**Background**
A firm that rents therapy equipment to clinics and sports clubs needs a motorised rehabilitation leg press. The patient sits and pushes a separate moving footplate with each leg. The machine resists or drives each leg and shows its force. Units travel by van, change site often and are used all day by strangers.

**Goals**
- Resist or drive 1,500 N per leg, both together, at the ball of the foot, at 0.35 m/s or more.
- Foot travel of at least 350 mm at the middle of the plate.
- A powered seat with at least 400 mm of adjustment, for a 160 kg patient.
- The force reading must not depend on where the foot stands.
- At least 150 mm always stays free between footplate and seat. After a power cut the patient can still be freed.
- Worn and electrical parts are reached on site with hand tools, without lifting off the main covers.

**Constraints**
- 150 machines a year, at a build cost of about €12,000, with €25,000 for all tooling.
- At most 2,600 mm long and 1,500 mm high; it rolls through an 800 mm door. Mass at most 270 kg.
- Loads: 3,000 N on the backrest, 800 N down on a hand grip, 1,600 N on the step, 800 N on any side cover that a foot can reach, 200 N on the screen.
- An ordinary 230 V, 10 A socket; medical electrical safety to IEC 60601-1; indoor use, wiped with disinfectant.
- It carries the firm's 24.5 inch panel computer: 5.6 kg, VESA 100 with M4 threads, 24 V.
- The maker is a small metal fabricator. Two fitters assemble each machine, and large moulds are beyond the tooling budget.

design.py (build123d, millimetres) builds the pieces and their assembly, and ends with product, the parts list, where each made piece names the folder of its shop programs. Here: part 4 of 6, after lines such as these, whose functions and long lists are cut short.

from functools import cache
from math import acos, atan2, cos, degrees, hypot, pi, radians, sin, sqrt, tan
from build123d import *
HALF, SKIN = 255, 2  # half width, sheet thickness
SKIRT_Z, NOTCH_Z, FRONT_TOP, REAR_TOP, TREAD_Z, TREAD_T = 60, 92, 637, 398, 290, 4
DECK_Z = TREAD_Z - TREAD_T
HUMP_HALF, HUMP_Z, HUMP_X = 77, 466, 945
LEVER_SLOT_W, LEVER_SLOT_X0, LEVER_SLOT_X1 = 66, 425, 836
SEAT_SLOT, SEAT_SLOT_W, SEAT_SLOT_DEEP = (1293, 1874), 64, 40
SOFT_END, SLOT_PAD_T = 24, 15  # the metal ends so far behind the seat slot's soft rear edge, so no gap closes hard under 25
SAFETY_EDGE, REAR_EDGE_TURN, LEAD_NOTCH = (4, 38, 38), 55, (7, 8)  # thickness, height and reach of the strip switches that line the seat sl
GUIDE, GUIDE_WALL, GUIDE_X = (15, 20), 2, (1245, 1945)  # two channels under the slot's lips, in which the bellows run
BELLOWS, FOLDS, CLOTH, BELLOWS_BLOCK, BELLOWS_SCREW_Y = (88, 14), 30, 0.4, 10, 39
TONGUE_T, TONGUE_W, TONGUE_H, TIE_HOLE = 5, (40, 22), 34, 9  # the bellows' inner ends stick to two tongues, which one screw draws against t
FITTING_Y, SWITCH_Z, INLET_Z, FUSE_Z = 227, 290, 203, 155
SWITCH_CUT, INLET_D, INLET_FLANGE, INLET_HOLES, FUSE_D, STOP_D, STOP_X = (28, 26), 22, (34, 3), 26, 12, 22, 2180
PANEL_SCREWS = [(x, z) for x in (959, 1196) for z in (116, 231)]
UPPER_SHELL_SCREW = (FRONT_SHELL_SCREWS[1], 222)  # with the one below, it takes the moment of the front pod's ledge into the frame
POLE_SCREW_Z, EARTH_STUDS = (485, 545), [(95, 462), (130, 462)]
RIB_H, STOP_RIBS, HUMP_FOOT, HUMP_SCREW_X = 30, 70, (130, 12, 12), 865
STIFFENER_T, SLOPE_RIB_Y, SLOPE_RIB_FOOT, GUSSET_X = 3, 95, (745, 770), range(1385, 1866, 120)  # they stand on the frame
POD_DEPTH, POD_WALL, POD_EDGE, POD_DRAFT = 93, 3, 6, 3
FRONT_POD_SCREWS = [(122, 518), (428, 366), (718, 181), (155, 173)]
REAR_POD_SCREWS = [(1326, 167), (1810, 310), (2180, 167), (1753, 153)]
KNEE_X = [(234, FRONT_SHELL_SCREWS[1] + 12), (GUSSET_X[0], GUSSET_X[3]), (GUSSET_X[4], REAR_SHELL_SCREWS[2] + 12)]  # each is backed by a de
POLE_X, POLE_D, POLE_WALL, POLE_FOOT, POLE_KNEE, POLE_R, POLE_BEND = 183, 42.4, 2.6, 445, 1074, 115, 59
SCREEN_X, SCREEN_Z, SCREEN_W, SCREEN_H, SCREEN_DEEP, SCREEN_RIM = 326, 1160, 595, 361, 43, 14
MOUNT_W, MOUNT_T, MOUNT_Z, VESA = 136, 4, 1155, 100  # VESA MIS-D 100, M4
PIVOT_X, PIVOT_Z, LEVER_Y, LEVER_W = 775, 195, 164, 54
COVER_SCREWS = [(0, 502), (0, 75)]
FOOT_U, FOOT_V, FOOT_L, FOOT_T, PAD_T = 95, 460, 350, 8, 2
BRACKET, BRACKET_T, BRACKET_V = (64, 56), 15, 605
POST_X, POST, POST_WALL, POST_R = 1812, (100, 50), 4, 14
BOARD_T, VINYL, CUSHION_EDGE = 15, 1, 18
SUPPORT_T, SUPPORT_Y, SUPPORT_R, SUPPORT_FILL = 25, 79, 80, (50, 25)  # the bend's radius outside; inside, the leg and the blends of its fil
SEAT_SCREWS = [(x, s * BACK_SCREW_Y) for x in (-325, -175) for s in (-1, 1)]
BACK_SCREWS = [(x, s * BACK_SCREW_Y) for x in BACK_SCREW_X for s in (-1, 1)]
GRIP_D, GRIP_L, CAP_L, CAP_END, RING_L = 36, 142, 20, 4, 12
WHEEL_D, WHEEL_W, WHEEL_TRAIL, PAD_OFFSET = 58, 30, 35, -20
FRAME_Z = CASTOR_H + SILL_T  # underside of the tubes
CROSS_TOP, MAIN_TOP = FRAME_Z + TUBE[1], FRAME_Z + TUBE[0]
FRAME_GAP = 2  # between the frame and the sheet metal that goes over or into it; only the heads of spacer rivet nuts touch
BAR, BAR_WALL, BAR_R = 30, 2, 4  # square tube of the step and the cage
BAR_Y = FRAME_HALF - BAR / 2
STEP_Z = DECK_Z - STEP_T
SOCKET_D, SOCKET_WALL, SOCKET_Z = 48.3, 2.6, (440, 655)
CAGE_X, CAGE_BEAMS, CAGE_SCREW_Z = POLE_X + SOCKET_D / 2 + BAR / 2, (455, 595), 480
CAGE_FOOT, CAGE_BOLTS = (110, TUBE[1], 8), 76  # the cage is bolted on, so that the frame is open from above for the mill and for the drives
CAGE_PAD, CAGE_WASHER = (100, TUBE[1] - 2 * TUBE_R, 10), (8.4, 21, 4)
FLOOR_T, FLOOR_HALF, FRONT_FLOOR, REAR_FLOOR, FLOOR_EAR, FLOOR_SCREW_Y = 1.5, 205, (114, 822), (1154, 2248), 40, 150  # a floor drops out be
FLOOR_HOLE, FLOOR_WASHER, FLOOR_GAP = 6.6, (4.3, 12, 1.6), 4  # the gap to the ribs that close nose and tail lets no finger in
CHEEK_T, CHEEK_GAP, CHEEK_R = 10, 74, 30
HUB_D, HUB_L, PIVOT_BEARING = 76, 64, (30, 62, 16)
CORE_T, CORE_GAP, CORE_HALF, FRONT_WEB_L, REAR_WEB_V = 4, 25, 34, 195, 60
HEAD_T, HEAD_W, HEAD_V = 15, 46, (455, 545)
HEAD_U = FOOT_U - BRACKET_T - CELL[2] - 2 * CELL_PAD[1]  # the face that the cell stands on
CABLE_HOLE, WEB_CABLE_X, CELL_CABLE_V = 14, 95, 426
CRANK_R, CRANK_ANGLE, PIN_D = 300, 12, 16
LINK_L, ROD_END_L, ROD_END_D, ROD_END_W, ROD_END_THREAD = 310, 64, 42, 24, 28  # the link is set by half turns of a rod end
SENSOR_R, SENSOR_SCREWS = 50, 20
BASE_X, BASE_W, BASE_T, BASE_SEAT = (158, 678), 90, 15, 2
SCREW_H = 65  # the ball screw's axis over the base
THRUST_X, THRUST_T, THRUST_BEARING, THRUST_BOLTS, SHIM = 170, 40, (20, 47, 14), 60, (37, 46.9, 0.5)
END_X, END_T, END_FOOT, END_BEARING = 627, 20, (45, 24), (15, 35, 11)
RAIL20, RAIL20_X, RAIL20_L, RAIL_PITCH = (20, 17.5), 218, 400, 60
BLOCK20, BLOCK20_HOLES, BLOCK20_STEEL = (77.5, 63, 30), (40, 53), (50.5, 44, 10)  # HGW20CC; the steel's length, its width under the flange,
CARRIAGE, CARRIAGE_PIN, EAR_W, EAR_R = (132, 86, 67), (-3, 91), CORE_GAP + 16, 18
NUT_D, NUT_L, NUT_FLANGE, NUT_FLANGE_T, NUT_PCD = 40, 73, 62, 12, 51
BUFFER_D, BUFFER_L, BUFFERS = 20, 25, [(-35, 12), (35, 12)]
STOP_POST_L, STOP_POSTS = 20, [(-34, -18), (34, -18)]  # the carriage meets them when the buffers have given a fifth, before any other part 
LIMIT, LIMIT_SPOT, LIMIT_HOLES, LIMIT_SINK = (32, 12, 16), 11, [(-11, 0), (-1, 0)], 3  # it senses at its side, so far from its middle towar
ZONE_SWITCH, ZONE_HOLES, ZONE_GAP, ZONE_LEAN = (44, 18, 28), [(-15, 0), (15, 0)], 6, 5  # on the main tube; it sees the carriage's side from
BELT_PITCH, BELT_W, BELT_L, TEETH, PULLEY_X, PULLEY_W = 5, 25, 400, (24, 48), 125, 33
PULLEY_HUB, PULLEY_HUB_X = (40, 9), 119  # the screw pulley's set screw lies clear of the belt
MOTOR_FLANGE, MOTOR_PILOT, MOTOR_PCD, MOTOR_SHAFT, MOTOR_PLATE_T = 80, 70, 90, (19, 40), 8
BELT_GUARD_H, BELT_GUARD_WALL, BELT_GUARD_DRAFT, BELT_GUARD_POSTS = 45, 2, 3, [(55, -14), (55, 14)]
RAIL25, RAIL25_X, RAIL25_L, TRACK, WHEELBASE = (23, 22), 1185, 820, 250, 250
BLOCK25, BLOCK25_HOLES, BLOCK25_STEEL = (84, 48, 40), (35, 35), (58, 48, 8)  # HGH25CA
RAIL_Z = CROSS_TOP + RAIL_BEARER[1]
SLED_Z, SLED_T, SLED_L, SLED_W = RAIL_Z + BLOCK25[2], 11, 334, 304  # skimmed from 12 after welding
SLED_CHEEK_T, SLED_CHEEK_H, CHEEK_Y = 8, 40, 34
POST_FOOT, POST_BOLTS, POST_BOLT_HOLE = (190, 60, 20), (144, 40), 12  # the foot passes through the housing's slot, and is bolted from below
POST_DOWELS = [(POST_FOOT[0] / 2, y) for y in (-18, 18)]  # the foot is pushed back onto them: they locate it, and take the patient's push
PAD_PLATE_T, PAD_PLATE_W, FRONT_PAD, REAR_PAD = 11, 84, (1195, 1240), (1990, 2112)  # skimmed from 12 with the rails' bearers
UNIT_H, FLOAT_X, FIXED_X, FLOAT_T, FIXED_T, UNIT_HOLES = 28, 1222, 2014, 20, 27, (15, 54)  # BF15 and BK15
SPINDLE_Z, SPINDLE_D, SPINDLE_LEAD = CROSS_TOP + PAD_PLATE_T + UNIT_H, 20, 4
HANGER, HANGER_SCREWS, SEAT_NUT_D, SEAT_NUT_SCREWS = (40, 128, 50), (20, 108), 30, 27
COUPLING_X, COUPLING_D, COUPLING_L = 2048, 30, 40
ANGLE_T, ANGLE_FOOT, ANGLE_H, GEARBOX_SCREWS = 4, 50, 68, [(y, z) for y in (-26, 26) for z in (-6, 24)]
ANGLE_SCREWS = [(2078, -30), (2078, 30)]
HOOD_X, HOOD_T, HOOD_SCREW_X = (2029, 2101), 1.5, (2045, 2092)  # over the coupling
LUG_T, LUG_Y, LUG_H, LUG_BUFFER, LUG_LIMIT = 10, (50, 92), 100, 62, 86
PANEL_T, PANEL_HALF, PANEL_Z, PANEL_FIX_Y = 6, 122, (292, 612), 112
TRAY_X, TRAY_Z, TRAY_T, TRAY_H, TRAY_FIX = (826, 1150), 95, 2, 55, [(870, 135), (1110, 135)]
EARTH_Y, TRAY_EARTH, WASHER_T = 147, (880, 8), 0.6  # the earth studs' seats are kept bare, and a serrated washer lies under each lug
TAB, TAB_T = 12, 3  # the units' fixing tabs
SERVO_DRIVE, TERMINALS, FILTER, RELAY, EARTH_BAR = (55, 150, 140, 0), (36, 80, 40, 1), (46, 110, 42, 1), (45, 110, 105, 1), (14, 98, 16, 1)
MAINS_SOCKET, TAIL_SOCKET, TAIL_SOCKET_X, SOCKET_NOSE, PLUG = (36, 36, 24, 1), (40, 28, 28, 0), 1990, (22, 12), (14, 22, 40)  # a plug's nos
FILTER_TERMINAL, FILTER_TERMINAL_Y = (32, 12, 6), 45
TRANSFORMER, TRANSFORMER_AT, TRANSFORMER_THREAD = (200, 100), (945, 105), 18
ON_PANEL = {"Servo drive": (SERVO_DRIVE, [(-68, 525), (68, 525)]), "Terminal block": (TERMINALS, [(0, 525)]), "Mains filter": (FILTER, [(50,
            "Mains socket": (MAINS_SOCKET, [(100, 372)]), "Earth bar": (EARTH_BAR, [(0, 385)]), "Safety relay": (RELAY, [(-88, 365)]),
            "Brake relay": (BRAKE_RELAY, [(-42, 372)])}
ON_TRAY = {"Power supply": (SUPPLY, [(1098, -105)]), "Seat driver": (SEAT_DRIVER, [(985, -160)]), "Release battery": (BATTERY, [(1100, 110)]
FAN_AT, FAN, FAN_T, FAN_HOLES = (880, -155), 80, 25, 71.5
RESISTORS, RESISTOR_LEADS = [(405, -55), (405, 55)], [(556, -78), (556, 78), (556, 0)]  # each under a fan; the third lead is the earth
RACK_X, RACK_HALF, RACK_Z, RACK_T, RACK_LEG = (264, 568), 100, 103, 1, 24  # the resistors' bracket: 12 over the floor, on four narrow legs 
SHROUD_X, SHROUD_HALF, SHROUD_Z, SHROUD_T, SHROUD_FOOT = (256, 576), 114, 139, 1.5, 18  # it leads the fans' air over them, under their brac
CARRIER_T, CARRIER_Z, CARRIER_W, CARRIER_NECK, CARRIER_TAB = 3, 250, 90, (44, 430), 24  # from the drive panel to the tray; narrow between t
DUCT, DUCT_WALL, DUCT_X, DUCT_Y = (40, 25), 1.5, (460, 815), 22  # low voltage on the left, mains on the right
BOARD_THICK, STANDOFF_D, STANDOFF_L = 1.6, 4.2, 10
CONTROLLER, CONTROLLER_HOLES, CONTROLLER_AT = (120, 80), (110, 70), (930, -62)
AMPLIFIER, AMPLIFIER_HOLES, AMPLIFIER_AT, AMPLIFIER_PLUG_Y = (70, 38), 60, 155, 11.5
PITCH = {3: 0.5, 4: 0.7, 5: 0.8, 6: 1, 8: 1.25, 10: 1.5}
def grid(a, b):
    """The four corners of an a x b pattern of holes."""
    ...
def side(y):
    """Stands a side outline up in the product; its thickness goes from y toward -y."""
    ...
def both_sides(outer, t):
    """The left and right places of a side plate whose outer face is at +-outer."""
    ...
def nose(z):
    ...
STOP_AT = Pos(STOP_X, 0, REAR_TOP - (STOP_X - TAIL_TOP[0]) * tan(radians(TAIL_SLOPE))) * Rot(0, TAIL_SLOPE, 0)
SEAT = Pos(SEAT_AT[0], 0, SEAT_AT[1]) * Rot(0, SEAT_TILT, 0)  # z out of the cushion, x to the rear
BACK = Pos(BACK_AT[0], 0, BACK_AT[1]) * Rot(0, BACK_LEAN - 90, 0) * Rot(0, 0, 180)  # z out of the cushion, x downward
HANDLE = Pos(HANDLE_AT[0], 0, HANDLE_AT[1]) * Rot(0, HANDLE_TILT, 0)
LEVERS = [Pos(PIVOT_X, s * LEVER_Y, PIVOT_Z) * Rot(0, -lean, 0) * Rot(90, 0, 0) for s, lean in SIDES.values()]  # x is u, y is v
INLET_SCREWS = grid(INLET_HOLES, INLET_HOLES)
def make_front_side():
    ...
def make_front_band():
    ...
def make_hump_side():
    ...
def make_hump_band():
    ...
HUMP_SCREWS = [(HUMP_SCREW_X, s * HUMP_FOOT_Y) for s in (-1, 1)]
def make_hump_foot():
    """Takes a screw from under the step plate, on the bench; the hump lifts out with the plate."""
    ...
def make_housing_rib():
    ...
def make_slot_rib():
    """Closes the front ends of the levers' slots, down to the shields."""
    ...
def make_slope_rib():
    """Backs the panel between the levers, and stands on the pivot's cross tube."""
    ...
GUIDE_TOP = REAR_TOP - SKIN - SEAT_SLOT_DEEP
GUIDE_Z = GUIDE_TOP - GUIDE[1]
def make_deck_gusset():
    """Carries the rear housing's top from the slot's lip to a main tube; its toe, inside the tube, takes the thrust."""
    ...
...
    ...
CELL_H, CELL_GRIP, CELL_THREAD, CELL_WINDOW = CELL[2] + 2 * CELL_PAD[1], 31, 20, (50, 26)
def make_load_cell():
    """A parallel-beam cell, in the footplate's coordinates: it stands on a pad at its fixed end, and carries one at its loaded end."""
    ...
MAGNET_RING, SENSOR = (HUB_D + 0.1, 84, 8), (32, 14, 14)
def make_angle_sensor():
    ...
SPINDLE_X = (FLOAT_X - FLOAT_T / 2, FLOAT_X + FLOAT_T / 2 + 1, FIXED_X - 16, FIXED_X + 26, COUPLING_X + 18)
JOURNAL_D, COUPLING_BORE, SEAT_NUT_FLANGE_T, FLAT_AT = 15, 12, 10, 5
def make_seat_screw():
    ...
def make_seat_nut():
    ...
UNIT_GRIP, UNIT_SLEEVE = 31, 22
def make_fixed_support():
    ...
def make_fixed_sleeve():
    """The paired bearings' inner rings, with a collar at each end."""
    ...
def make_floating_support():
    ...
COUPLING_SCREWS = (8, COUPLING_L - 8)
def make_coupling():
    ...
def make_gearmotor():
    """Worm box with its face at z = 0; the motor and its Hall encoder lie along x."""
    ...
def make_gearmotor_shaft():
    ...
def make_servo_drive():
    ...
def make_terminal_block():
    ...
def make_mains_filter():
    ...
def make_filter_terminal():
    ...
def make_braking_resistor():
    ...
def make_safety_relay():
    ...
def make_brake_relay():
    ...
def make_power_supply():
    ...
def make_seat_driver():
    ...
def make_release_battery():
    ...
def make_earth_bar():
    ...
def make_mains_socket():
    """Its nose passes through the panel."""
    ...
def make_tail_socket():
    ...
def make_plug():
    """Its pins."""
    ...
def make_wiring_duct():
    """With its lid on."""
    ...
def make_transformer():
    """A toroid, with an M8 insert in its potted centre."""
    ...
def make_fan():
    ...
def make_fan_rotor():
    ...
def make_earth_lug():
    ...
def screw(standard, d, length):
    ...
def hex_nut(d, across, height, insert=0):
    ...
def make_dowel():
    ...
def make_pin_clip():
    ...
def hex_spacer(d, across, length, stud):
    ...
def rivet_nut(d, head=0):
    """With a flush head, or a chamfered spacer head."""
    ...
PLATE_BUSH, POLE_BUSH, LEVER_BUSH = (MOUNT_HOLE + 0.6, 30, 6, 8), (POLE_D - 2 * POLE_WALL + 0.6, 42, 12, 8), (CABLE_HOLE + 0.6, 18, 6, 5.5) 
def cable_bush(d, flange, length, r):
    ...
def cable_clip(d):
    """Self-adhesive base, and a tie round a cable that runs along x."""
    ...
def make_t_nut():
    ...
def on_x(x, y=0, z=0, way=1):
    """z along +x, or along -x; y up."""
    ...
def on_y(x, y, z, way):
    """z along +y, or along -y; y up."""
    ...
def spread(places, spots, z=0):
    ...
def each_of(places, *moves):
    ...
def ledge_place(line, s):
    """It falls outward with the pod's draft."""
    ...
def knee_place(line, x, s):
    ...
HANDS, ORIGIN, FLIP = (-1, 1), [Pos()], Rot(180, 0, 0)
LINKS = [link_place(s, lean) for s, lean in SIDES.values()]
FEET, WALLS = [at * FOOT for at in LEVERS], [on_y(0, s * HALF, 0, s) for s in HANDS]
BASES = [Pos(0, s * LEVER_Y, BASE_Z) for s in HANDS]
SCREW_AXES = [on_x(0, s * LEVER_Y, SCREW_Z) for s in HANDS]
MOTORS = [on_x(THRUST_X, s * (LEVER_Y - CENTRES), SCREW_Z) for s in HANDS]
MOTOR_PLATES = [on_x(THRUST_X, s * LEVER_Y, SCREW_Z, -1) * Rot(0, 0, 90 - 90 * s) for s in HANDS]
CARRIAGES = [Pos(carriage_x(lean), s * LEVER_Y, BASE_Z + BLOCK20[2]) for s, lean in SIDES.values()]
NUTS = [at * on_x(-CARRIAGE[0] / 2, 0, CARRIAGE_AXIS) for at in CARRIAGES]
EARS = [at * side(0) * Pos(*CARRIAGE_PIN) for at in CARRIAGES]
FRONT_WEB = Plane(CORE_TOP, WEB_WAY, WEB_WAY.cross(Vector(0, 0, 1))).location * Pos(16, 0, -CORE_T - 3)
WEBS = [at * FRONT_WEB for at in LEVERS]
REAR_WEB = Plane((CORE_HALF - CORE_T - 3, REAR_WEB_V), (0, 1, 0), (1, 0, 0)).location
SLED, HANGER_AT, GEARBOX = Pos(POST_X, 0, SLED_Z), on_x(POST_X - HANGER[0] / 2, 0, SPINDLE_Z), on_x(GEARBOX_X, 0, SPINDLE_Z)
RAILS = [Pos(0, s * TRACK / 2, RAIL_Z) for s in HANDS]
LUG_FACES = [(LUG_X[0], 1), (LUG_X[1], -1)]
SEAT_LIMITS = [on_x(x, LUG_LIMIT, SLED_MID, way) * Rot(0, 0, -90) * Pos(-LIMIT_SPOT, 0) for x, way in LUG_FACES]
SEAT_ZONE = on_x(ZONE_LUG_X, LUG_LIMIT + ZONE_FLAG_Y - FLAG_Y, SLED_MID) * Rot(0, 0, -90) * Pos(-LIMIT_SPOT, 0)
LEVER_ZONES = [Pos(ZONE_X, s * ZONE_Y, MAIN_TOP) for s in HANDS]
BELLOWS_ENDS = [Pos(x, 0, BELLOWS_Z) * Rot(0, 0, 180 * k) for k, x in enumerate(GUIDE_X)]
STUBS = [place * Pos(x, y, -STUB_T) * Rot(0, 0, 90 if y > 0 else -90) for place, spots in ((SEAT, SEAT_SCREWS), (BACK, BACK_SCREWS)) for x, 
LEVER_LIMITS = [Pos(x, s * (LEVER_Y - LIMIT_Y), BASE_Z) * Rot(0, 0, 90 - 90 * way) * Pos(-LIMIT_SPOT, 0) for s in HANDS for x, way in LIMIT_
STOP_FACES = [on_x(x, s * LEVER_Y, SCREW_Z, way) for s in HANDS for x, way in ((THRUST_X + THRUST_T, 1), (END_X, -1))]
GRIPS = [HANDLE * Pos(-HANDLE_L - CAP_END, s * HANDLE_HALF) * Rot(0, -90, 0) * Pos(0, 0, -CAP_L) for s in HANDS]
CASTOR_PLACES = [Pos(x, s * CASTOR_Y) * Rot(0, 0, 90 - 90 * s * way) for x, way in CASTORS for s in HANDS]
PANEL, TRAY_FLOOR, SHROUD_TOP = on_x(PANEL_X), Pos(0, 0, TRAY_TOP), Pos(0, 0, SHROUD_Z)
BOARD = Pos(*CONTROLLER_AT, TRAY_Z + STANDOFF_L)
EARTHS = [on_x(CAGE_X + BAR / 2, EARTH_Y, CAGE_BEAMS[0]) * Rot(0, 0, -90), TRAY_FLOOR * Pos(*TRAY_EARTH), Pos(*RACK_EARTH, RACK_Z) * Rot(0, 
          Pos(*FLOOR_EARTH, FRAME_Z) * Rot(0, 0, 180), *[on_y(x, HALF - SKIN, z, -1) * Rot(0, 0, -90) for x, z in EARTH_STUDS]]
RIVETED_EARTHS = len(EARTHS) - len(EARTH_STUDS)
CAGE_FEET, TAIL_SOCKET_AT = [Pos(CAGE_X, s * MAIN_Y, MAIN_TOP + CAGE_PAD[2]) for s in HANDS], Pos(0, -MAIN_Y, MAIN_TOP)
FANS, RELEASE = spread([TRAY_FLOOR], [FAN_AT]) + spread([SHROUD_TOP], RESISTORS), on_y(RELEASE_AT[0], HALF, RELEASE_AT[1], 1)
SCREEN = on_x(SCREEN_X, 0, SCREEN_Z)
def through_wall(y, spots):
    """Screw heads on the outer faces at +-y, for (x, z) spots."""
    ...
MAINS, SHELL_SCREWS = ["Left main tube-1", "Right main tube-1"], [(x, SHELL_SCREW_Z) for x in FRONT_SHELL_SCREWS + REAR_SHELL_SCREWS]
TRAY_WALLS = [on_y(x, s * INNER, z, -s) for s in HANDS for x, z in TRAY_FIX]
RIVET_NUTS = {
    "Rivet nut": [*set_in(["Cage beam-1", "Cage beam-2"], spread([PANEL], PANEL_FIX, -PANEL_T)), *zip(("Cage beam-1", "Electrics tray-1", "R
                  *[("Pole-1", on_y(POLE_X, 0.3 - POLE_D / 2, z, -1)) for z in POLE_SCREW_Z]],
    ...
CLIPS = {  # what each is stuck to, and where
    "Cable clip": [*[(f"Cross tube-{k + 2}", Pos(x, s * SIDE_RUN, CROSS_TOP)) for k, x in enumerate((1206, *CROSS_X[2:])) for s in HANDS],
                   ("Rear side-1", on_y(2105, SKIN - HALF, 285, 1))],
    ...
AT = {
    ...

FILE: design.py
    "Cage washer": spread(CAGE_FEET, CAGE_FOOT_HOLES, CAGE_FOOT[2]),
    "Cage upright": [Pos(CAGE_X, s * BAR_Y, CAGE_Z) * Rot(0, 0, 90 * s) for s in HANDS],
    "Cage beam": [Pos(CAGE_X, -BETWEEN_BARS / 2, z) * Rot(-90, 0, 0) for z in CAGE_BEAMS],
    "Pole socket": [Pos(POLE_X, 0, SOCKET_Z[0])],
    **{name: [at for _, at in nuts] for name, nuts in {**RIVET_NUTS, **CLIPS}.items()},
    "Front floor": [Pos(0, 0, FRAME_Z - FLOOR_T)],
    "Rear floor": [Pos(0, 0, FRAME_Z - FLOOR_T)],
    "Floor washer": [at * FLIP for at in spread(ORIGIN, FRONT_FLOOR_SCREWS + REAR_FLOOR_SCREWS, FRAME_Z - FLOOR_T)],
    "Step plate": [Pos(0, 0, STEP_Z)],
    "Castor plate": CASTOR_PLACES,
    "Castor body": CASTOR_PLACES,
    "Castor wheel": each_of(CASTOR_PLACES, Pos(0, WHEEL_TRAIL, WHEEL_D / 2) * Rot(0, 90, 0)),
    "Castor thumbwheel": spread(CASTOR_PLACES, [(0, PAD_OFFSET)]),
    "Castor foot": spread(CASTOR_PLACES, [(0, PAD_OFFSET)]),
    # lever drives
    "Drive base": BASES,
    "Base dowel": spread(BASES, BASE_DOWELS, -BASE_T - 12),
    "Drive rail": BASES,
    "Drive guide block": spread(CARRIAGES, [(x, 0) for x in BLOCK20_X], -BLOCK20[2]),
    "Thrust block": spread(SCREW_AXES, [(0, 0, THRUST_X)]),
    "End block": spread(SCREW_AXES, [(0, 0, END_X)]),
    "Thrust shim": spread(SCREW_AXES, [(0, 0, JOURNAL_X[0])]),
    "Thrust bearing inner ring": spread(SCREW_AXES, [(0, 0, THRUST_X + k * THRUST_BEARING[2]) for k in (1, 0)]),
    "Thrust bearing outer ring": spread(SCREW_AXES, [(0, 0, THRUST_X + k * THRUST_BEARING[2]) for k in (1, 0)]),
    "End bearing inner ring": spread(SCREW_AXES, [(0, 0, JOURNAL_X[1])]),
    "End bearing outer ring": spread(SCREW_AXES, [(0, 0, JOURNAL_X[1])]),
    "Ball screw": spread(BASES, [(0, 0, SCREW_H)]),
    "Ball nut": NUTS,
    "Ball screw lock nut": spread(SCREW_AXES, [(0, 0, THRUST_X - SCREW_LOCK[2])]),
    "Nut carriage": CARRIAGES,
    "Motor plate": MOTOR_PLATES,
    "Servo motor": MOTORS,
    "Servo rotor": MOTORS,
    "Pulley key": spread(BASES, [(KEY_X, 0, SCREW_H + PULLEY_SEAT / 2 - 3)]),
    "Screw pulley": spread(SCREW_AXES, [(0, 0, PULLEY_X)]),
    "Motor pulley": spread(MOTORS, [(0, 0, PULLEY_X - THRUST_X)]),
    "Belt": spread(MOTOR_PLATES, [(0, 0, THRUST_X - KEY_X)]),
    "Guard post": spread(MOTOR_PLATES, BELT_GUARD_POSTS, MOTOR_PLATE_T),
    "Belt guard": spread(MOTOR_PLATES, [(0, 0, MOTOR_PLATE_T)]),
    "Lever buffer": spread(STOP_FACES, BUFFERS),
    "Stop post": spread(STOP_FACES, STOP_POSTS),
    "Lever limit switch": LEVER_LIMITS,
    "Lever zone switch": LEVER_ZONES,
    "Link rod": each_of(LINKS, on_x(LINK_L / 2)),
    "Rod end": each_of(LINKS, Pos(), Pos(LINK_L, 0) * Rot(0, 0, 180)),
    "Rod end ball": each_of(LINKS, Pos(), Pos(LINK_L, 0)),
    "Link lock nut": each_of(LINKS, on_x(ROD_END_L), on_x(LINK_L - ROD_END_L, way=-1)),
    "Lever pin": spread(LEVERS, [CRANK], -LEVER_PIN_GRIP / 2),
    "Lever pin clip": spread(LEVERS, [CRANK], LEVER_PIN_GRIP / 2 + 0.05),
    "Carriage pin": spread(EARS, [(0, 0, -CARRIAGE_PIN_GRIP / 2)]),
    "Carriage pin clip": each_of(EARS, Pos(0, 0, CARRIAGE_PIN_GRIP / 2 + 0.05) * Rot(0, 0, -90)),
    # levers
    "Lever hub": LEVERS,
    "Lever cheek": spread(LEVERS, [(0, 0, -CORE_GAP / 2 - CORE_T), (0, 0, CORE_GAP / 2)]),
    "Lever front web": WEBS,
    "Lever rear web": each_of(LEVERS, REAR_WEB),
    "Lever head": spread(FEET, [(0, 0, HEAD_U - HEAD_T - FOOT_U)]),
    "Cover post": spread(LEVERS, COVER_SCREWS),
    "Pivot bearing inner ring": spread(LEVERS, [(0, 0, -HUB_L / 2), (0, 0, HUB_SEAT)]),
    "Pivot bearing outer ring": spread(LEVERS, [(0, 0, -HUB_L / 2), (0, 0, HUB_SEAT)]),
    "Bearing spacer": spread(LEVERS, [(0, 0, -HUB_SEAT)]),
    "Side spacer": spread(LEVERS, [(0, 0, -CHEEK_GAP / 2), (0, 0, HUB_L / 2)]),
    "Pivot shaft": [on_y(PIVOT_X, s * (LEVER_Y + SHAFT_GRIP / 2), PIVOT_Z, -s) for s in HANDS],
    "Pivot lock nut": [on_y(PIVOT_X, s * (LEVER_Y - SHAFT_GRIP / 2), PIVOT_Z, -s) for s in HANDS],
    "Magnet ring": [on_y(PIVOT_X, s * (LEVER_Y - HUB_L / 2 + 2), PIVOT_Z, s) for s in HANDS],
    "Angle sensor": [on_y(PIVOT_X, s * (LEVER_Y - CHEEK_GAP / 2), PIVOT_Z - SENSOR_R, s) for s in HANDS],
    "Load cell": spread(FEET, [(0, 0, HEAD_U - FOOT_U)]),
    "Amplifier standoff": spread(WEBS, AMPLIFIER_SCREWS),
    "Amplifier board": spread(WEBS, [(AMPLIFIER_AT, 0, STANDOFF_L)]),
    "Lever grommet": each_of(LEVERS, FRONT_WEB * Pos(WEB_CABLE_X, 0, CORE_T), REAR_WEB * Pos(CELL_CABLE_V - REAR_WEB_V, 0, CORE_T)),
    "Lever cover side": spread(LEVERS, [(0, 0, -LEVER_W / 2), (0, 0, LEVER_W / 2 - SKIN)]),
    "Lever shield band": LEVERS,
    "Lever shin band": LEVERS,
    "Plate bracket": spread(FEET, [(BRACKET_V - FOOT_V, 0, -BRACKET_T)]),
    "Footplate": FEET,
    "Heel rim": FEET,
    "Foot pad": spread(FEET, [(0, 0, FOOT_T)]),
    # seat drive
    "Seat rail": RAILS,
    "Seat guide block": spread([Pos(POST_X, 0, RAIL_Z)], GUIDES),
    "Seat carriage": [SLED],
    "Post cheek": [side(y) * Pos(POST_X, 0) for y in (-CHEEK_Y, CHEEK_Y + SLED_CHEEK_T)],
    "Post dowel": spread([SLED], POST_DOWELS),
    "Nut hanger": [HANGER_AT],
    "Seat nut": [HANGER_AT],
    "Seat screw": [Pos(0, 0, SPINDLE_Z)],
    "Floating support": [on_x(FLOAT_X, 0, SPINDLE_Z)],
    "Floating support sleeve": [on_x(SPINDLE_X[1] - FLOAT_T, 0, SPINDLE_Z)],
    "Fixed support": [on_x(FIXED_X, 0, SPINDLE_Z)],
    "Fixed support sleeve": [on_x(SPINDLE_X[2], 0, SPINDLE_Z)],
    "Support dowel": spread(ORIGIN, SUPPORT_DOWELS, CROSS_TOP),
    "Seat screw lock nut": [on_x(2 * FIXED_X - SPINDLE_X[2], 0, SPINDLE_Z)],
    "Coupling": [on_x(COUPLING_X, 0, SPINDLE_Z)],
    "Gearmotor bracket": ORIGIN,
    "Coupling guard": ORIGIN,
    "Gearmotor": [GEARBOX],
    "Gearmotor shaft": [GEARBOX],
    "Seat buffer": [on_x(x, LUG_BUFFER, SLED_MID, way) for x, way in LUG_FACES],
    "Seat limit switch": SEAT_LIMITS,
    "Seat zone switch": [SEAT_ZONE],
    # seat
    "Seat post": [Pos(POST_X, 0)],
    "Post foot": [SLED * Pos(0, 0, SLED_T)],
    "Seat arm": [SEAT * on_y(ARM_X, s * POST[1] / 2, -SUPPORT_DEEP / 2, s) for s in HANDS],
    "Back support": [side(s * SUPPORT_Y + SUPPORT_T / 2) for s in HANDS],
    "Back stub": STUBS,
    "Handle": [HANDLE],
    "Grip ring": spread(GRIPS, [(0, 0, -GRIP_L - RING_L)]),
    "Grip": spread(GRIPS, [(0, 0, -GRIP_L)]),
    "Grip cap": GRIPS,
    "Seat board": [SEAT], "Seat foam": [SEAT], "Seat vinyl": [SEAT], "Seat tray": [SEAT * FLIP],
    "Back board": [BACK], "Back foam": [BACK], "Back vinyl": [BACK], "Back cover": [BACK * FLIP],
    "Tray bush": each_of(STUBS[:len(SEAT_SCREWS)], FLIP), "Cover bush": each_of(STUBS[len(SEAT_SCREWS):], FLIP),
    "T nut": spread([SEAT], SEAT_SCREWS, BOARD_T - 3) + spread([BACK], BACK_SCREWS, BOARD_T - 3),
    # electrics
    "Drive panel": [PANEL * Pos(0, 0, -PANEL_T)],
    "Electrics tray": ORIGIN,
    **{name: spread([PANEL], places) for name, (_, places) in ON_PANEL.items()},
    **{name: spread([TRAY_FLOOR], places) for name, (_, places) in ON_TRAY.items()},
    "Isolation transformer": spread([TRAY_FLOOR], [TRANSFORMER_AT]),
    "Braking resistor": spread(ORIGIN, RESISTORS, RACK_Z),
    "Resistor bracket": ORIGIN,
    "Resistor shroud": ORIGIN,
    "Shroud grommet": spread([SHROUD_TOP], RESISTOR_LEADS),
    "Fan": FANS,
    "Fan rotor": FANS,
    "Duct carrier": ORIGIN,
    "Wiring duct": [on_x(DUCT_X[0], s * DUCT_Y, CARRIER_Z + DUCT[1] / 2) for s in HANDS],
    "Earth washer": EARTHS,
    "Earth lug": each_of(EARTHS, Pos(0, 0, WASHER_T)),
    "Earth nut": each_of(EARTHS[RIVETED_EARTHS:], Pos(0, 0, WASHER_T + 1)),
    "Controller standoff": spread([BOARD], grid(*CONTROLLER_HOLES), -STANDOFF_L),
    "Controller board": [BOARD],
    "Mains plug": each_of(spread([PANEL], ON_PANEL["Mains socket"][1], -SOCKET_NOSE[1]), FLIP),
    "Tail socket": [TAIL_SOCKET_AT * Pos(TAIL_SOCKET_X, 0)],
    "Tail plug": [TAIL_SOCKET_AT * Pos(TAIL_SOCKET_X, 0, TAIL_SOCKET[2])],
    "Filter terminal": spread(spread([PANEL], ON_PANEL["Mains filter"][1]), [(0, s * FILTER_TERMINAL_Y) for s in HANDS], FILTER[2]),
    "Mains switch": [nose(SWITCH_Z).location],
    "Mains inlet": [nose(INLET_Z).location],
    "Fuse holder": [nose(FUSE_Z).location],
    "Fuse holder nut": [nose(FUSE_Z).location * Pos(0, 0, -SKIN) * FLIP],
    "Inlet nut": [at * FLIP for at in spread([nose(INLET_Z).location], INLET_SCREWS, -SKIN)],
    "Switch boot": [nose(SWITCH_Z).location], "Inlet boot": [nose(INLET_Z).location], "Fuse boot": [nose(FUSE_Z).location],
    "Stop switch": [STOP_AT],
    "Stop button": [STOP_AT],
    "Stop switch nut": [STOP_AT * Pos(0, 0, -SKIN) * FLIP],
    "Release switch": [RELEASE],
    "Release knob": [RELEASE],
    "Release switch nut": [RELEASE * Pos(0, 0, -SKIN) * FLIP],
    # covers
    "Front side": both_sides(HALF, SKIN), "Front band": ORIGIN, "Hump side": both_sides(HUMP_HALF, SKIN), "Hump band": ORIGIN,
    "Hump foot": spread(ORIGIN, HUMP_SCREWS, DECK_Z),
    "Housing rib": each_of([*[Pos(x, 0, SKIRT_Z) * FLIP for x in (FRONT_FLOOR[0] - FLOOR_GAP - SKIN / 2, REAR_FLOOR[1] + FLOOR_GAP + SKIN / 2)],  # these two close nose and tail from below
                            Pos(SLOT_END + 36, 0, REAR_TOP), *[STOP_AT * Pos(s * STOP_RIBS / 2, 0) for s in HANDS]], on_x(-SKIN / 2, 0, -SKIN)),
    "Slot rib": [on_x(LEVER_SLOT_X0 - SKIN, 0, FRONT_TOP - SKIN)],
    "Slope rib": both_sides(SLOPE_RIB_Y + STIFFENER_T / 2, STIFFENER_T),
    "Deck gusset": [on_x(x - s * STIFFENER_T / 2, way=s) for s in HANDS for x in GUSSET_X],
    "Safety edge": [Pos(0, 0, REAR_TOP - SKIN - SAFETY_EDGE[1])],
    "Rear safety edge": [Pos(0, 0, REAR_TOP - SAFETY_EDGE[1])],
    "Slot pad": [Pos(0, 0, GUIDE_TOP), Pos(0, 0, REAR_TOP - SLOT_PAD_T)],
    "Bellows guide": [on_y(sum(GUIDE_X) / 2, s * GUIDE_Y, GUIDE_Z + GUIDE[1] / 2, -s) for s in HANDS],
    "Bellows block": BELLOWS_ENDS,
    "Front bellows": spread(BELLOWS_ENDS[:1], [(BELLOWS_BLOCK, 0)]), "Rear bellows": spread(BELLOWS_ENDS[1:], [(BELLOWS_BLOCK, 0)]),
    "Front tongue": [on_x(POST_X - POST[0] / 2, 0, BELLOWS_Z, -1)], "Rear tongue": [on_x(POST_X + POST[0] / 2, 0, BELLOWS_Z)],
    "Rear side": both_sides(HALF, SKIN), "Rear band": ORIGIN,
    "Slot lip": [Pos(0, 0, REAR_TOP - SKIN - SEAT_SLOT_DEEP), Pos(0, 0, REAR_TOP - SKIN) * FLIP],
    "Pod post": through_wall(HALF, FRONT_POD_SCREWS) + through_wall(HALF, REAR_POD_SCREWS),
    **{f"{end} pod ledge": [ledge_place(line, s) for s in HANDS] for end, line in zip(("Front", "Rear", "Tail"), LEDGE_LINES)},
    "Pod knee": [knee_place(line, x, s) for line, stations in zip(LEDGE_LINES, KNEE_X) for s in HANDS for x in stations],
    "Step panel": [side(SKIN - HALF)], "Right step panel": [side(HALF)],
    "Tread": [Pos(0, 0, DECK_Z)],
    "Left front pod": WALLS[:1], "Right front pod": WALLS[1:], "Left rear pod": WALLS[:1], "Right rear pod": WALLS[1:],

    "Front insert": both_sides(HALF + POD_DEPTH + SKIN, SKIN),
    "Rear insert": both_sides(HALF + POD_DEPTH + SKIN, SKIN),
    "Collar": [Pos(POLE_X, 0, FRONT_TOP)],
    "Pole": [Pos(POLE_X, 0)],
    "Screen plate": [on_x(SCREEN_X - MOUNT_T, 0, MOUNT_Z)],
    "Screen plate bush": [on_x(SCREEN_X, 0, MOUNT_Z)],
    "Pole bush": [Pos(POLE_X, 0, POLE_FOOT) * FLIP],
    "Screen": [SCREEN],
    "Screen glass": [SCREEN * Pos(0, 0, SCREEN_DEEP - 3)],
}

CAP, BUTTON, SUNK, GRUB = "ISO4762", "ISO7380", "ISO10642", "ISO4026"
SCREWS = {  # standard, thread, length, places; those of the drives, levers and seat go in with medium threadlocker
    "Base bolt": (CAP, 10, 30, spread(BASES, BASE_BOLTS)),
    "Block foot screw": (SUNK, 8, 25, [at * FLIP for at in spread(BASES, THRUST_FOOT_SCREWS + END_FOOT_SCREWS, -BASE_T)]),
    "Drive rail screw": (CAP, 5, 20, spread(BASES, rail_holes(RAIL20_X, RAIL20_L), RAIL20[1] - RAIL20_SINK)),
    "Carriage screw": (CAP, 6, 75, spread(CARRIAGES, CARRIAGE_SCREWS, CARRIAGE[2])),
    "Ball nut screw": (CAP, 6, 20, [at * FLIP for at in spread(NUTS, NUT_SCREWS, -NUT_FLANGE_T)]),
    "Motor plate screw": (SUNK, 8, 20, spread(MOTOR_PLATES, grid(THRUST_BOLTS, THRUST_BOLTS), MOTOR_PLATE_T)),
    "Motor screw": (CAP, 6, 20, [at * FLIP for at in spread(MOTORS, MOTOR_SCREWS, -MOTOR_PLATE_T)]),
    "Screw pulley set screw": (GRUB, 5, 10, each_of(AT["Screw pulley"], on_y(0, -PULLEY_SEAT / 2 - 10, PULLEY_GRUB_Z[1], -1))),
    "Motor pulley set screw": (GRUB, 5, 6, each_of(AT["Motor pulley"], on_y(0, -MOTOR_SHAFT[0] / 2 - 6, PULLEY_GRUB_Z[0], -1))),
    "Belt guard screw": (BUTTON, 4, 8, each_of(AT["Guard post"], Pos(0, 0, BELT_GUARD_H + BELT_GUARD_WALL))),
    "Coupling guard screw": (BUTTON, 4, 8, through_wall(PAD_PLATE_W / 2 + HOOD_T, HOOD_SCREWS)),
    "Lever switch screw": (CAP, 3, 20, spread(LEVER_LIMITS, LIMIT_HOLES, LIMIT[2] - LIMIT_SINK)),
    "Angle sensor screw": (CAP, 3, 16, [at * FLIP for at in spread(AT["Angle sensor"], [(x, 0) for x, _ in SENSOR_HOLES], -CHEEK_T)]),
    "Load cell screw": (CAP, 8, 45, spread(AT["Load cell"], FIXED_END_SCREWS, CELL_GRIP)),
    "Amplifier screw": (BUTTON, 3, 6, spread(WEBS, AMPLIFIER_SCREWS, STANDOFF_L + BOARD_THICK)),
    "Lever cover screw": (BUTTON, 4, 10, [at * Pos(*p) * turn * Pos(0, 0, LEVER_W / 2) for at in LEVERS for p in COVER_SCREWS for turn in (Pos(), FLIP)]),
    "Footplate screw": (SUNK, 8, 40, spread(FEET, FOOT_SCREWS, FOOT_T)),
    "Seat rail screw": (CAP, 6, 25, spread(RAILS, rail_holes(RAIL25_X, RAIL25_L), RAIL25[1] - RAIL25_SINK)),
    "Seat guide screw": (CAP, 6, 18, spread([SLED], GUIDE_SCREWS, SLED_T)),
    "Hanger screw": (CAP, 8, 25, spread([SLED], grid(*HANGER_SCREWS), SLED_T)),
    "Seat nut screw": (CAP, 5, 20, [at * FLIP for at in spread([HANGER_AT], grid(SEAT_NUT_SCREWS, SEAT_NUT_SCREWS), -SEAT_NUT_FLANGE_T)]),
    "Support screw": (CAP, 5, 40, spread(ORIGIN, FLOAT_SCREWS + FIXED_SCREWS, PAD_TOP + UNIT_GRIP)),
    "Coupling set screw": (GRUB, 5, 8, each_of(AT["Coupling"], *[on_y(0, FLAT_AT + 8, z, 1) for z in COUPLING_SCREWS])),
    "Bracket screw": (CAP, 6, 12, spread(ORIGIN, ANGLE_SCREWS, PAD_TOP + ANGLE_T)),
    "Gearmotor screw": (CAP, 5, 12, [at * FLIP for at in spread([GEARBOX], GEARBOX_SCREWS, -ANGLE_T)]),
    "Seat switch screw": (CAP, 3, 20, spread([*SEAT_LIMITS, SEAT_ZONE], LIMIT_HOLES, LIMIT[2] - LIMIT_SINK)),
    "Zone sensor screw": (CAP, 4, 35, spread(LEVER_ZONES, ZONE_HOLES, ZONE_SWITCH[2])),
    "Post bolt": (CAP, 10, 30, [at * FLIP for at in spread([SLED], grid(*POST_BOLTS))]),
    "Cage bolt": (CAP, 8, 25, each_of(AT["Cage washer"], Pos(0, 0, CAGE_WASHER[2]))),
    "Cushion screw": (CAP, 8, 20, each_of(AT["Tray bush"] + AT["Cover bush"], Pos(0, 0, BUSH_FLOOR))),
    "Bellows screw": (BUTTON, 4, 10, [at * FLIP for at in spread(BELLOWS_ENDS, BELLOWS_FEET, -GUIDE_WALL)]),
    "Bellows tie screw": (CAP, 5, POST[0] + 2 * TONGUE_T, each_of(AT["Front tongue"], Pos(0, TIE_H, TONGUE_T))),
    "Inlet screw": (BUTTON, 3, 10, spread(AT["Mains inlet"], INLET_SCREWS, INLET_FLANGE[1])),
    "Drive panel screw": (BUTTON, 5, 16, spread([PANEL], PANEL_FIX)),
    "Panel unit screw": (CAP, 4, 8, spread([PANEL], PANEL_UNIT_SCREWS, TAB_T)),
    "Tray screw": (BUTTON, 5, 12, each_of(TRAY_WALLS, Pos(0, 0, FRAME_GAP + TRAY_T))),
    "Tray unit screw": (CAP, 4, 12, spread([TRAY_FLOOR], TRAY_UNIT_SCREWS, TAB_T)),
    "Transformer screw": (BUTTON, 8, 16, [Pos(*TRANSFORMER_AT, TRAY_Z) * FLIP]),
    "Fan screw": (CAP, 4, 35, spread(FANS, grid(FAN_HOLES, FAN_HOLES), FAN_T)),
    "Resistor screw": (CAP, 4, 12, spread(ORIGIN, RESISTOR_SCREWS, RACK_Z + TAB_T)),
    "Shroud screw": (BUTTON, 4, 10, spread(ORIGIN, SHROUD_SCREWS, SHROUD_SOLE + SHROUD_T)),
    "Carrier screw": (CAP, 4, 8, spread([PANEL], CARRIER_PANEL_SCREWS, CARRIER_T) + spread([TRAY_FLOOR], CARRIER_TRAY_SCREWS, CARRIER_T)),
    "Tail socket screw": (CAP, 4, 12, spread([TAIL_SOCKET_AT], TAIL_SOCKET_SCREWS, TAB_T)),
    "Earth screw": (CAP, 5, 12, [*each_of(EARTHS[:RIVETED_EARTHS], Pos(0, 0, WASHER_T + 1)), *each_of(EARTHS[RIVETED_EARTHS:], FLIP * Pos(0, 0, SKIN))]),
    "Floor screw": (BUTTON, 4, 10, each_of(AT["Floor washer"], Pos(0, 0, FLOOR_WASHER[2]))),
    "Step screw": (CAP, 6, 16, each_of(AT["Step beam"], Pos(0, 0, BAR_WALL))),
    "Controller screw": (BUTTON, 3, 6, spread([BOARD], grid(*CONTROLLER_HOLES), BOARD_THICK)),
    "Housing screw": (BUTTON, 5, 12, through_wall(HALF, [*SHELL_SCREWS, (CAGE_X, CAGE_SCREW_Z), UPPER_SHELL_SCREW])),
    "Hump screw": (CAP, 5, 16, [Pos(x, y, STEP_Z) * FLIP for x, y in HUMP_SCREWS]),
    "Step panel screw": (BUTTON, 4, 12, through_wall(HALF, PANEL_SCREWS)),
    "Pole screw": (CAP, 5, 12, [on_y(POLE_X, -SOCKET_D / 2, z, -1) for z in POLE_SCREW_Z]),  # both draw the pole against one side of its socket
    "Screen screw": (BUTTON, 4, 12, [at * FLIP for at in spread(AT["Screen plate"], grid(VESA, VESA))]),
    "Insert screw": (BUTTON, 4, 12, through_wall(HALF + POD_DEPTH + SKIN, FRONT_POD_SCREWS + REAR_POD_SCREWS)),
}
AT.update({name: row[3] for name, row in SCREWS.items()})


def copies(name, piece=None):
    piece = screw(*SCREWS[name][:3]) if piece is None else piece
    return [at * piece for at in AT[name]]


if __name__ == "__main__":
    assembly = Compound(children=[
        *copies("Left main tube", make_left_main_tube()),  # Left main tube
        *copies("Right main tube", make_right_main_tube()),  # Right main tube
        *copies("Cross tube", make_cross_tube()),  # Cross tube
        *copies("Drive bearer", make_drive_bearer()),  # Drive bearer
        *copies("Front sill", make_front_sill()),  # Front sill
        *copies("Rear sill", make_rear_sill()),  # Rear sill
        *copies("Kerb buffer", make_kerb_buffer()),  # Kerb buffer
        *copies("Pivot cheek", make_pivot_cheek()),  # Pivot cheek
        *copies("Rail bearer", make_rail_bearer()),  # Rail bearer
        *copies("Front screw pad", make_front_screw_pad()),  # Front screw pad
        *copies("Rear screw pad", make_rear_screw_pad()),  # Rear screw pad
        *copies("Stop lug", make_stop_lug()),  # Stop lug
        *copies("Step upright", make_step_upright()),  # Step upright
        *copies("Side upright", make_side_upright()),  # Side upright
        *copies("Step rail", make_step_rail()),  # Step rail
        *copies("Step beam", make_step_beam()),  # Step beam
        *copies("Cage pad", make_cage_pad()),  # Cage pad
        *copies("Cage foot", make_cage_foot()),  # Cage foot
        *copies("Cage washer", ring(*CAGE_WASHER)),  # Cage washer
        *copies("Cage upright", make_cage_upright()),  # Cage upright
        *copies("Cage beam", make_cage_beam()),  # Cage beam
        *copies("Pole socket", make_pole_socket()),  # Pole socket
        *copies("Rivet nut", rivet_nut(5)),  # Rivet nut
        *copies("Small rivet nut", rivet_nut(4)),  # Small rivet nut
        *copies("Spacer rivet nut", rivet_nut(5, FRAME_GAP)),  # Spacer rivet nut
        *copies("Small spacer rivet nut", rivet_nut(4, FRAME_GAP)),  # Small spacer rivet nut
        *copies("Front floor", make_front_floor()),  # Front floor
        *copies("Rear floor", make_rear_floor()),  # Rear floor
        *copies("Floor washer", ring(*FLOOR_WASHER)),  # Floor washer
        *copies("Step plate", make_step_plate()),  # Step plate
        *copies("Castor plate", make_castor_plate()),  # Castor plate
        *copies("Castor body", make_castor_body()),  # Castor body
        *copies("Castor wheel", make_castor_wheel()),  # Castor wheel
        *copies("Castor thumbwheel", make_castor_thumbwheel()),  # Castor thumbwheel
        *copies("Castor foot", make_castor_foot()),  # Castor foot
        *copies("Drive base", make_drive_base()),  # Drive base
        *copies("Base dowel", make_dowel()),  # Base dowel
        *copies("Drive rail", rail(RAIL20, RAIL20_X, RAIL20_L, 5, RAIL20_SINK)),  # Drive rail
        *copies("Drive guide block", guide_block(BLOCK20, BLOCK20_STEEL, RAIL20, BLOCK20_HOLES)),  # Drive guide block
        *copies("Thrust block", make_thrust_block()),  # Thrust block
        *copies("End block", make_end_block()),  # End block
        *copies("Thrust shim", ring(*SHIM)),  # Thrust shim
        *copies("Thrust bearing inner ring", inner_ring(THRUST_BEARING)),  # Thrust bearing inner ring
        *copies("Thrust bearing outer ring", outer_ring(THRUST_BEARING)),  # Thrust bearing outer ring
        *copies("End bearing inner ring", inner_ring(END_BEARING)),  # End bearing inner ring
        *copies("End bearing outer ring", outer_ring(END_BEARING)),  # End bearing outer ring
        *copies("Ball screw", make_ball_screw()),  # Ball screw
        *copies("Ball nut", make_ball_nut()),  # Ball nut
        *copies("Ball screw lock nut", lock_nut(*SCREW_LOCK)),  # Ball screw lock nut
        *copies("Nut carriage", make_nut_carriage()),  # Nut carriage
        *copies("Motor plate", make_motor_plate()),  # Motor plate
        *copies("Servo motor", make_servo_motor()),  # Servo motor
        *copies("Servo rotor", make_servo_rotor()),  # Servo rotor
        *copies("Pulley key", make_key()),  # Pulley key
        *copies("Screw pulley", make_screw_pulley()),  # Screw pulley
        *copies("Motor pulley", make_motor_pulley()),  # Motor pulley
        *copies("Belt", make_belt()),  # Belt
        *copies("Guard post", hex_spacer(4, 7, BELT_GUARD_H, 6)),  # Guard post
        *copies("Belt guard", make_belt_guard()),  # Belt guard
        *copies("Lever buffer", make_buffer()),  # Lever buffer
        *copies("Stop post", hex_spacer(8, 13, STOP_POST_L, 10)),  # Stop post
        *copies("Lever limit switch", make_limit_switch()),  # Lever limit switch
        *copies("Lever zone switch", make_zone_switch()),  # Lever zone switch
        *copies("Link rod", make_link_rod()),  # Link rod
        *copies("Rod end", make_rod_end()),  # Rod end
        *copies("Rod end ball", make_rod_end_ball()),  # Rod end ball
        *copies("Link lock nut", hex_nut(PIN_D, 24, 8)),  # Link lock nut
        *copies("Lever pin", make_lever_pin()),  # Lever pin
        *copies("Lever pin clip", make_pin_clip()),  # Lever pin clip
        *copies("Carriage pin", make_carriage_pin()),  # Carriage pin
        *copies("Carriage pin clip", make_pin_clip()),  # Carriage pin clip
        *copies("Lever hub", make_lever_hub()),  # Lever hub
        *copies("Lever cheek", make_lever_cheek()),  # Lever cheek
        *copies("Lever front web", make_lever_front_web()),  # Lever front web
        *copies("Lever rear web", make_lever_rear_web()),  # Lever rear web
        *copies("Lever head", make_lever_head()),  # Lever head
        *copies("Cover post", make_cover_post()),  # Cover post
        *copies("Pivot bearing inner ring", inner_ring(PIVOT_BEARING)),  # Pivot bearing inner ring
        *copies("Pivot bearing outer ring", outer_ring(PIVOT_BEARING)),  # Pivot bearing outer ring
        *copies("Bearing spacer", make_bearing_spacer()),  # Bearing spacer
        *copies("Side spacer", make_side_spacer()),  # Side spacer
        *copies("Pivot shaft", make_pivot_shaft()),  # Pivot shaft
        *copies("Pivot lock nut", lock_nut(*PIVOT_LOCK)),  # Pivot lock nut
        *copies("Magnet ring", ring(*MAGNET_RING)),  # Magnet ring
        *copies("Angle sensor", make_angle_sensor()),  # Angle sensor
        *copies("Load cell", make_load_cell()),  # Load cell
        *copies("Amplifier standoff", ring(3, STANDOFF_D, STANDOFF_L)),  # Amplifier standoff
        *copies("Amplifier board", make_amplifier_board()),  # Amplifier board
        *copies("Lever grommet", cable_bush(*LEVER_BUSH)),  # Lever grommet
        *copies("Lever cable clip", cable_clip(4)),  # Lever cable clip
        *copies("Lever cover side", make_lever_cover_side()),  # Lever cover side
        *copies("Lever shield band", make_lever_shield_band()),  # Lever shield band
        *copies("Lever shin band", make_lever_shin_band()),  # Lever shin band
        *copies("Plate bracket", make_plate_bracket()),  # Plate bracket
        *copies("Footplate", make_footplate()),  # Footplate
        *copies("Heel rim", make_heel_rim()),  # Heel rim
        *copies("Foot pad", make_foot_pad()),  # Foot pad
        *copies("Seat rail", rail(RAIL25, RAIL25_X, RAIL25_L, 6, RAIL25_SINK)),  # Seat rail
        *copies("Seat guide block", guide_block(BLOCK25, BLOCK25_STEEL, RAIL25, BLOCK25_HOLES)),  # Seat guide block
        *copies("Seat carriage", make_seat_carriage()),  # Seat carriage
        *copies("Post cheek", make_post_cheek()),  # Post cheek
        *copies("Post dowel", make_dowel()),  # Post dowel
        *copies("Nut hanger", make_nut_hanger()),  # Nut hanger
        *copies("Seat nut", make_seat_nut()),  # Seat nut
        *copies("Seat screw", make_seat_screw()),  # Seat screw
        *copies("Floating support", make_floating_support()),  # Floating support
        *copies("Floating support sleeve", ring(JOURNAL_D, UNIT_SLEEVE, FLOAT_T)),  # Floating support sleeve
        *copies("Fixed support", make_fixed_support()),  # Fixed support
        *copies("Fixed support sleeve", make_fixed_sleeve()),  # Fixed support sleeve
        *copies("Support dowel", make_dowel()),  # Support dowel
        *copies("Seat screw lock nut", lock_nut(*SEAT_LOCK)),  # Seat screw lock nut
        *copies("Coupling", make_coupling()),  # Coupling
        *copies("Gearmotor bracket", make_gearmotor_bracket()),  # Gearmotor bracket
        *copies("Coupling guard", make_coupling_guard()),  # Coupling guard
        *copies("Gearmotor", make_gearmotor()),  # Gearmotor
        *copies("Gearmotor shaft", make_gearmotor_shaft()),  # Gearmotor shaft
        *copies("Seat buffer", make_buffer()),  # Seat buffer
        *copies("Seat limit switch", make_limit_switch()),  # Seat limit switch
        *copies("Seat zone switch", make_limit_switch()),  # Seat zone switch
        *copies("Seat post", make_seat_post()),  # Seat post
        *copies("Post foot", make_post_foot()),  # Post foot
        *copies("Seat arm", make_seat_arm()),  # Seat arm
        *copies("Back support", make_back_support()),  # Back support
        *copies("Back stub", make_back_stub()),  # Back stub
        *copies("Handle", make_handle()),  # Handle
        *copies("Grip ring", make_grip_ring()),  # Grip ring
        *copies("Grip", make_grip()),  # Grip
        *copies("Grip cap", make_grip_cap()),  # Grip cap
        *copies("Seat board", make_seat_board()),  # Seat board
        *copies("Seat foam", make_seat_foam()),  # Seat foam
        *copies("Seat vinyl", make_seat_vinyl()),  # Seat vinyl
        *copies("Seat tray", make_seat_tray()),  # Seat tray
        *copies("Back board", make_back_board()),  # Back board
        *copies("Back foam", make_back_foam()),  # Back foam
        *copies("Back vinyl", make_back_vinyl()),  # Back vinyl
        *copies("Back cover", make_back_cover()),  # Back cover
        *copies("Cover bush", make_cover_bush()),  # Cover bush
        *copies("Tray bush", make_tray_bush()),  # Tray bush
        *copies("T nut", make_t_nut()),  # T nut
        *copies("Drive panel", make_drive_panel()),  # Drive panel
        *copies("Electrics tray", make_electrics_tray()),  # Electrics tray
        *copies("Servo drive", make_servo_drive()),  # Servo drive
        *copies("Terminal block", make_terminal_block()),  # Terminal block
        *copies("Mains filter", make_mains_filter()),  # Mains filter
        *copies("Mains socket", make_mains_socket()),  # Mains socket
        *copies("Mains plug", make_plug()),  # Mains plug
        *copies("Earth bar", make_earth_bar()),  # Earth bar
        *copies("Braking resistor", make_braking_resistor()),  # Braking resistor
        *copies("Resistor bracket", make_resistor_bracket()),  # Resistor bracket
        *copies("Resistor shroud", make_resistor_shroud()),  # Resistor shroud
        *copies("Shroud grommet", cable_bush(*LEVER_BUSH)),  # Shroud grommet
        *copies("Safety relay", make_safety_relay()),  # Safety relay
        *copies("Brake relay", make_brake_relay()),  # Brake relay
        *copies("Power supply", make_power_supply()),  # Power supply
        *copies("Seat driver", make_seat_driver()),  # Seat driver
        *copies("Release battery", make_release_battery()),  # Release battery
        *copies("Isolation transformer", make_transformer()),  # Isolation transformer
        *copies("Fan", make_fan()),  # Fan
        *copies("Fan rotor", make_fan_rotor()),  # Fan rotor
        *copies("Duct carrier", make_duct_carrier()),  # Duct carrier
        *copies("Wiring duct", make_wiring_duct()),  # Wiring duct
        *copies("Earth washer", ring(5.3, 10, WASHER_T)),  # Earth washer
        *copies("Earth lug", make_earth_lug()),  # Earth lug
        *copies("Earth nut", hex_nut(5, 8, 4.7, 1.5)),  # Earth nut
        *copies("Cable clip", cable_clip(7)),  # Cable clip
        *copies("Lead clip", cable_clip(3)),  # Lead clip
        *copies("Edge clip", cable_clip(5)),  # Edge clip
        *copies("Tail socket", make_tail_socket()),  # Tail socket
        *copies("Tail plug", make_plug()),  # Tail plug
        *copies("Controller standoff", ring(3, STANDOFF_D, STANDOFF_L)),  # Controller standoff
        *copies("Controller board", make_controller_board()),  # Controller board
        *copies("Filter terminal", make_filter_terminal()),  # Filter terminal
        *copies("Mains switch", make_mains_switch()),  # Mains switch
        *copies("Mains inlet", make_mains_inlet()),  # Mains inlet
        *copies("Fuse holder", make_fuse_holder()),  # Fuse holder
        *copies("Fuse holder nut", hex_nut(FUSE_D, 16, 4)),  # Fuse holder nut
        *copies("Inlet nut", hex_nut(3, 5.5, 2.4, 1.6)),  # Inlet nut
        *copies("Switch boot", make_switch_boot()),  # Switch boot
        *copies("Inlet boot", make_inlet_boot()),  # Inlet boot
        *copies("Fuse boot", make_fuse_boot()),  # Fuse boot
        *copies("Stop switch", make_stop_body()),  # Stop switch
        *copies("Stop button", make_stop_button()),  # Stop button
        *copies("Stop switch nut", hex_nut(STOP_D, 27, 4)),  # Stop switch nut
        *copies("Release switch", make_stop_body()),  # Release switch
        *copies("Release knob", make_release_knob()),  # Release knob
        *copies("Release switch nut", hex_nut(STOP_D, 27, 4)),  # Release switch nut
        *copies("Front side", make_front_side()),  # Front side
        *copies("Front band", make_front_band()),  # Front band
        *copies("Hump side", make_hump_side()),  # Hump side
        *copies("Hump band", make_hump_band()),  # Hump band
        *copies("Hump foot", make_hump_foot()),  # Hump foot
        *copies("Housing rib", make_housing_rib()),  # Housing rib
        *copies("Slot rib", make_slot_rib()),  # Slot rib

        *copies("Slope rib", make_slope_rib()),  # Slope rib
        *copies("Deck gusset", make_deck_gusset()),  # Deck gusset
        *copies("Safety edge", make_safety_edge()),  # Safety edge
        *copies("Rear safety edge", make_rear_safety_edge()),  # Rear safety edge
        *copies("Slot pad", make_slot_pad()),  # Slot pad
        *copies("Rear side", make_rear_side()),  # Rear side
        *copies("Rear band", make_rear_band()),  # Rear band
        *copies("Slot lip", make_slot_lip()),  # Slot lip
        *copies("Bellows guide", make_bellows_guide()),  # Bellows guide
        *copies("Front bellows", make_front_bellows()),  # Front bellows
        *copies("Rear bellows", make_rear_bellows()),  # Rear bellows
        *copies("Bellows block", make_bellows_block()),  # Bellows block
        *copies("Front tongue", make_front_tongue()),  # Front tongue
        *copies("Rear tongue", make_rear_tongue()),  # Rear tongue
        *copies("Pod post", make_pod_post()),  # Pod post
        *copies("Front pod ledge", make_front_pod_ledge()),  # Front pod ledge
        *copies("Rear pod ledge", make_rear_pod_ledge()),  # Rear pod ledge
        *copies("Tail pod ledge", make_tail_pod_ledge()),  # Tail pod ledge
        *copies("Pod knee", make_pod_knee()),  # Pod knee
        *copies("Step panel", make_step_panel()),  # Step panel
        *copies("Right step panel", make_right_step_panel()),  # Right step panel
        *copies("Tread", make_tread()),  # Tread
        *copies("Left front pod", make_left_front_pod()),  # Left front pod
        *copies("Right front pod", make_right_front_pod()),  # Right front pod
        *copies("Left rear pod", make_left_rear_pod()),  # Left rear pod
        *copies("Right rear pod", make_right_rear_pod()),  # Right rear pod
        *copies("Front insert", make_front_insert()),  # Front insert
        *copies("Rear insert", make_rear_insert()),  # Rear insert
        *copies("Collar", make_collar()),  # Collar
        *copies("Pole", make_pole()),  # Pole
        *copies("Screen plate", make_screen_plate()),  # Screen plate
        *copies("Screen plate bush", cable_bush(*PLATE_BUSH)),  # Screen plate bush
        *copies("Pole bush", cable_bush(*POLE_BUSH)),  # Pole bush
        *copies("Screen", make_screen()),  # Screen
        *copies("Screen glass", make_screen_glass()),  # Screen glass
        *copies("Base bolt"),  # Base bolt
        *copies("Block foot screw"),  # Block foot screw
        *copies("Drive rail screw"),  # Drive rail screw
        *copies("Carriage screw"),  # Carriage screw
        *copies("Ball nut screw"),  # Ball nut screw
        *copies("Motor plate screw"),  # Motor plate screw
        *copies("Motor screw"),  # Motor screw
        *copies("Screw pulley set screw"),  # Screw pulley set screw
        *copies("Motor pulley set screw"),  # Motor pulley set screw
        *copies("Belt guard screw"),  # Belt guard screw
        *copies("Coupling guard screw"),  # Coupling guard screw
        *copies("Lever switch screw"),  # Lever switch screw
        *copies("Angle sensor screw"),  # Angle sensor screw
        *copies("Load cell screw"),  # Load cell screw
        *copies("Amplifier screw"),  # Amplifier screw
        *copies("Lever cover screw"),  # Lever cover screw
        *copies("Footplate screw"),  # Footplate screw
        *copies("Seat rail screw"),  # Seat rail screw
        *copies("Seat guide screw"),  # Seat guide screw
        *copies("Hanger screw"),  # Hanger screw
        *copies("Seat nut screw"),  # Seat nut screw
        *copies("Support screw"),  # Support screw
        *copies("Coupling set screw"),  # Coupling set screw
        *copies("Bracket screw"),  # Bracket screw
        *copies("Gearmotor screw"),  # Gearmotor screw
        *copies("Seat switch screw"),  # Seat switch screw
        *copies("Zone sensor screw"),  # Zone sensor screw
        *copies("Post bolt"),  # Post bolt
        *copies("Cage bolt"),  # Cage bolt
        *copies("Cushion screw"),  # Cushion screw
        *copies("Bellows screw"),  # Bellows screw
        *copies("Bellows tie screw"),  # Bellows tie screw
        *copies("Inlet screw"),  # Inlet screw
        *copies("Drive panel screw"),  # Drive panel screw
        *copies("Panel unit screw"),  # Panel unit screw
        *copies("Tray screw"),  # Tray screw
        *copies("Tray unit screw"),  # Tray unit screw
        *copies("Transformer screw"),  # Transformer screw
        *copies("Fan screw"),  # Fan screw
        *copies("Resistor screw"),  # Resistor screw
        *copies("Shroud screw"),  # Shroud screw
        *copies("Carrier screw"),  # Carrier screw
        *copies("Tail socket screw"),  # Tail socket screw
        *copies("Earth screw"),  # Earth screw
        *copies("Floor screw"),  # Floor screw
        *copies("Step screw"),  # Step screw
        *copies("Controller screw"),  # Controller screw
        *copies("Housing screw"),  # Housing screw
        *copies("Hump screw"),  # Hump screw
        *copies("Step panel screw"),  # Step panel screw
        *copies("Pole screw"),  # Pole screw
        *copies("Screen screw"),  # Screen screw
        *copies("Insert screw"),  # Insert screw
    ])

    # ============================================================ the product
    WHITE, ORANGE, BLACK, ZINC, ALU = "#f1f1ef paint", "#f2661c paint", "#1c1c1e paint", "zinc steel", "aluminium"
    S235, S355, AL_SHEET, AL_BAR, GALVANISED = "mild steel S235", "structural steel S355", "aluminium 5052-H32", "aluminium 6061-T6", "galvanised steel DX51D"

    def made(material, finish, *names):
        return {name: {"folder": name.lower().replace(" ", "_"), "material": material, "finish": finish} for name in names}

    def bought(what, **parts):
        """Each part: finish, grams, and its threads as (male, size, pitch, from, to)."""
        return {name.replace("_", " "): {"bought": what, "finish": finish, "grams": grams,
                                         **({"threads": [dict(zip(("male", "d", "pitch", "from", "to"), t)) for t in threads]} if threads else {})}
                for name, (finish, grams, *threads) in parts.items()}

    def female(d, spots, z0, z1, pitch=None):
        return [(False, d, pitch or PITCH[d], [x, y, z0], [x, y, z1]) for x, y in spots]

    AXIS, PLASTIC = [(0, 0)], "black plastic"
    PULLEY_GRUBS = [(False, 5, PITCH[5], [0, -d / 2, z], [0, -bore / 2, z]) for d, bore, z in zip((PULLEY_D[0], PULLEY_HUB[0]), (MOTOR_SHAFT[0], PULLEY_SEAT), PULLEY_GRUB_Z)]
    BUFFER_STUD = (True, 6, 1, [0, 0, 0], [0, 0, -8])
    PANEL_THREAD = (True, STOP_D, 1, [0, 0, 0], [0, 0, -16])
    pieces = {
        **made(S235, BLACK, "Left main tube", "Right main tube", "Cross tube", "Drive bearer", "Front sill", "Rear sill", "Pivot cheek", "Rail bearer", "Front screw pad",
               "Rear screw pad", "Stop lug", "Step upright", "Side upright", "Step rail", "Cage pad", "Cage foot", "Cage upright", "Cage beam", "Pole socket", "Gearmotor bracket"),
        **made(AL_SHEET, BLACK, "Step plate"),
        **made(AL_BAR, BLACK, "Step beam"),
        **made(S355, "#5a5e63 paint", "Lever hub", "Lever cheek", "Lever front web", "Lever rear web", "Lever head", "Cover post", "Seat carriage", "Post cheek"),
        **made(S355, WHITE, "Seat post", "Post foot", "Seat arm", "Back support", "Back stub", "Handle"),
        **made(S235, WHITE, "Pole", "Screen plate"),
        **made(AL_BAR, ALU, "Drive base", "Thrust block", "End block", "Nut carriage", "Nut hanger", "Bellows block", "Front tongue", "Rear tongue"),
        **made(S235, ZINC, "Motor plate"),
        **made("steel C45", "blackened steel", "Link rod", "Bearing spacer", "Side spacer", "Cover bush", "Tray bush"),
        **made("alloy steel 42CrMo4", "blackened steel", "Pivot shaft", "Lever pin", "Carriage pin"),
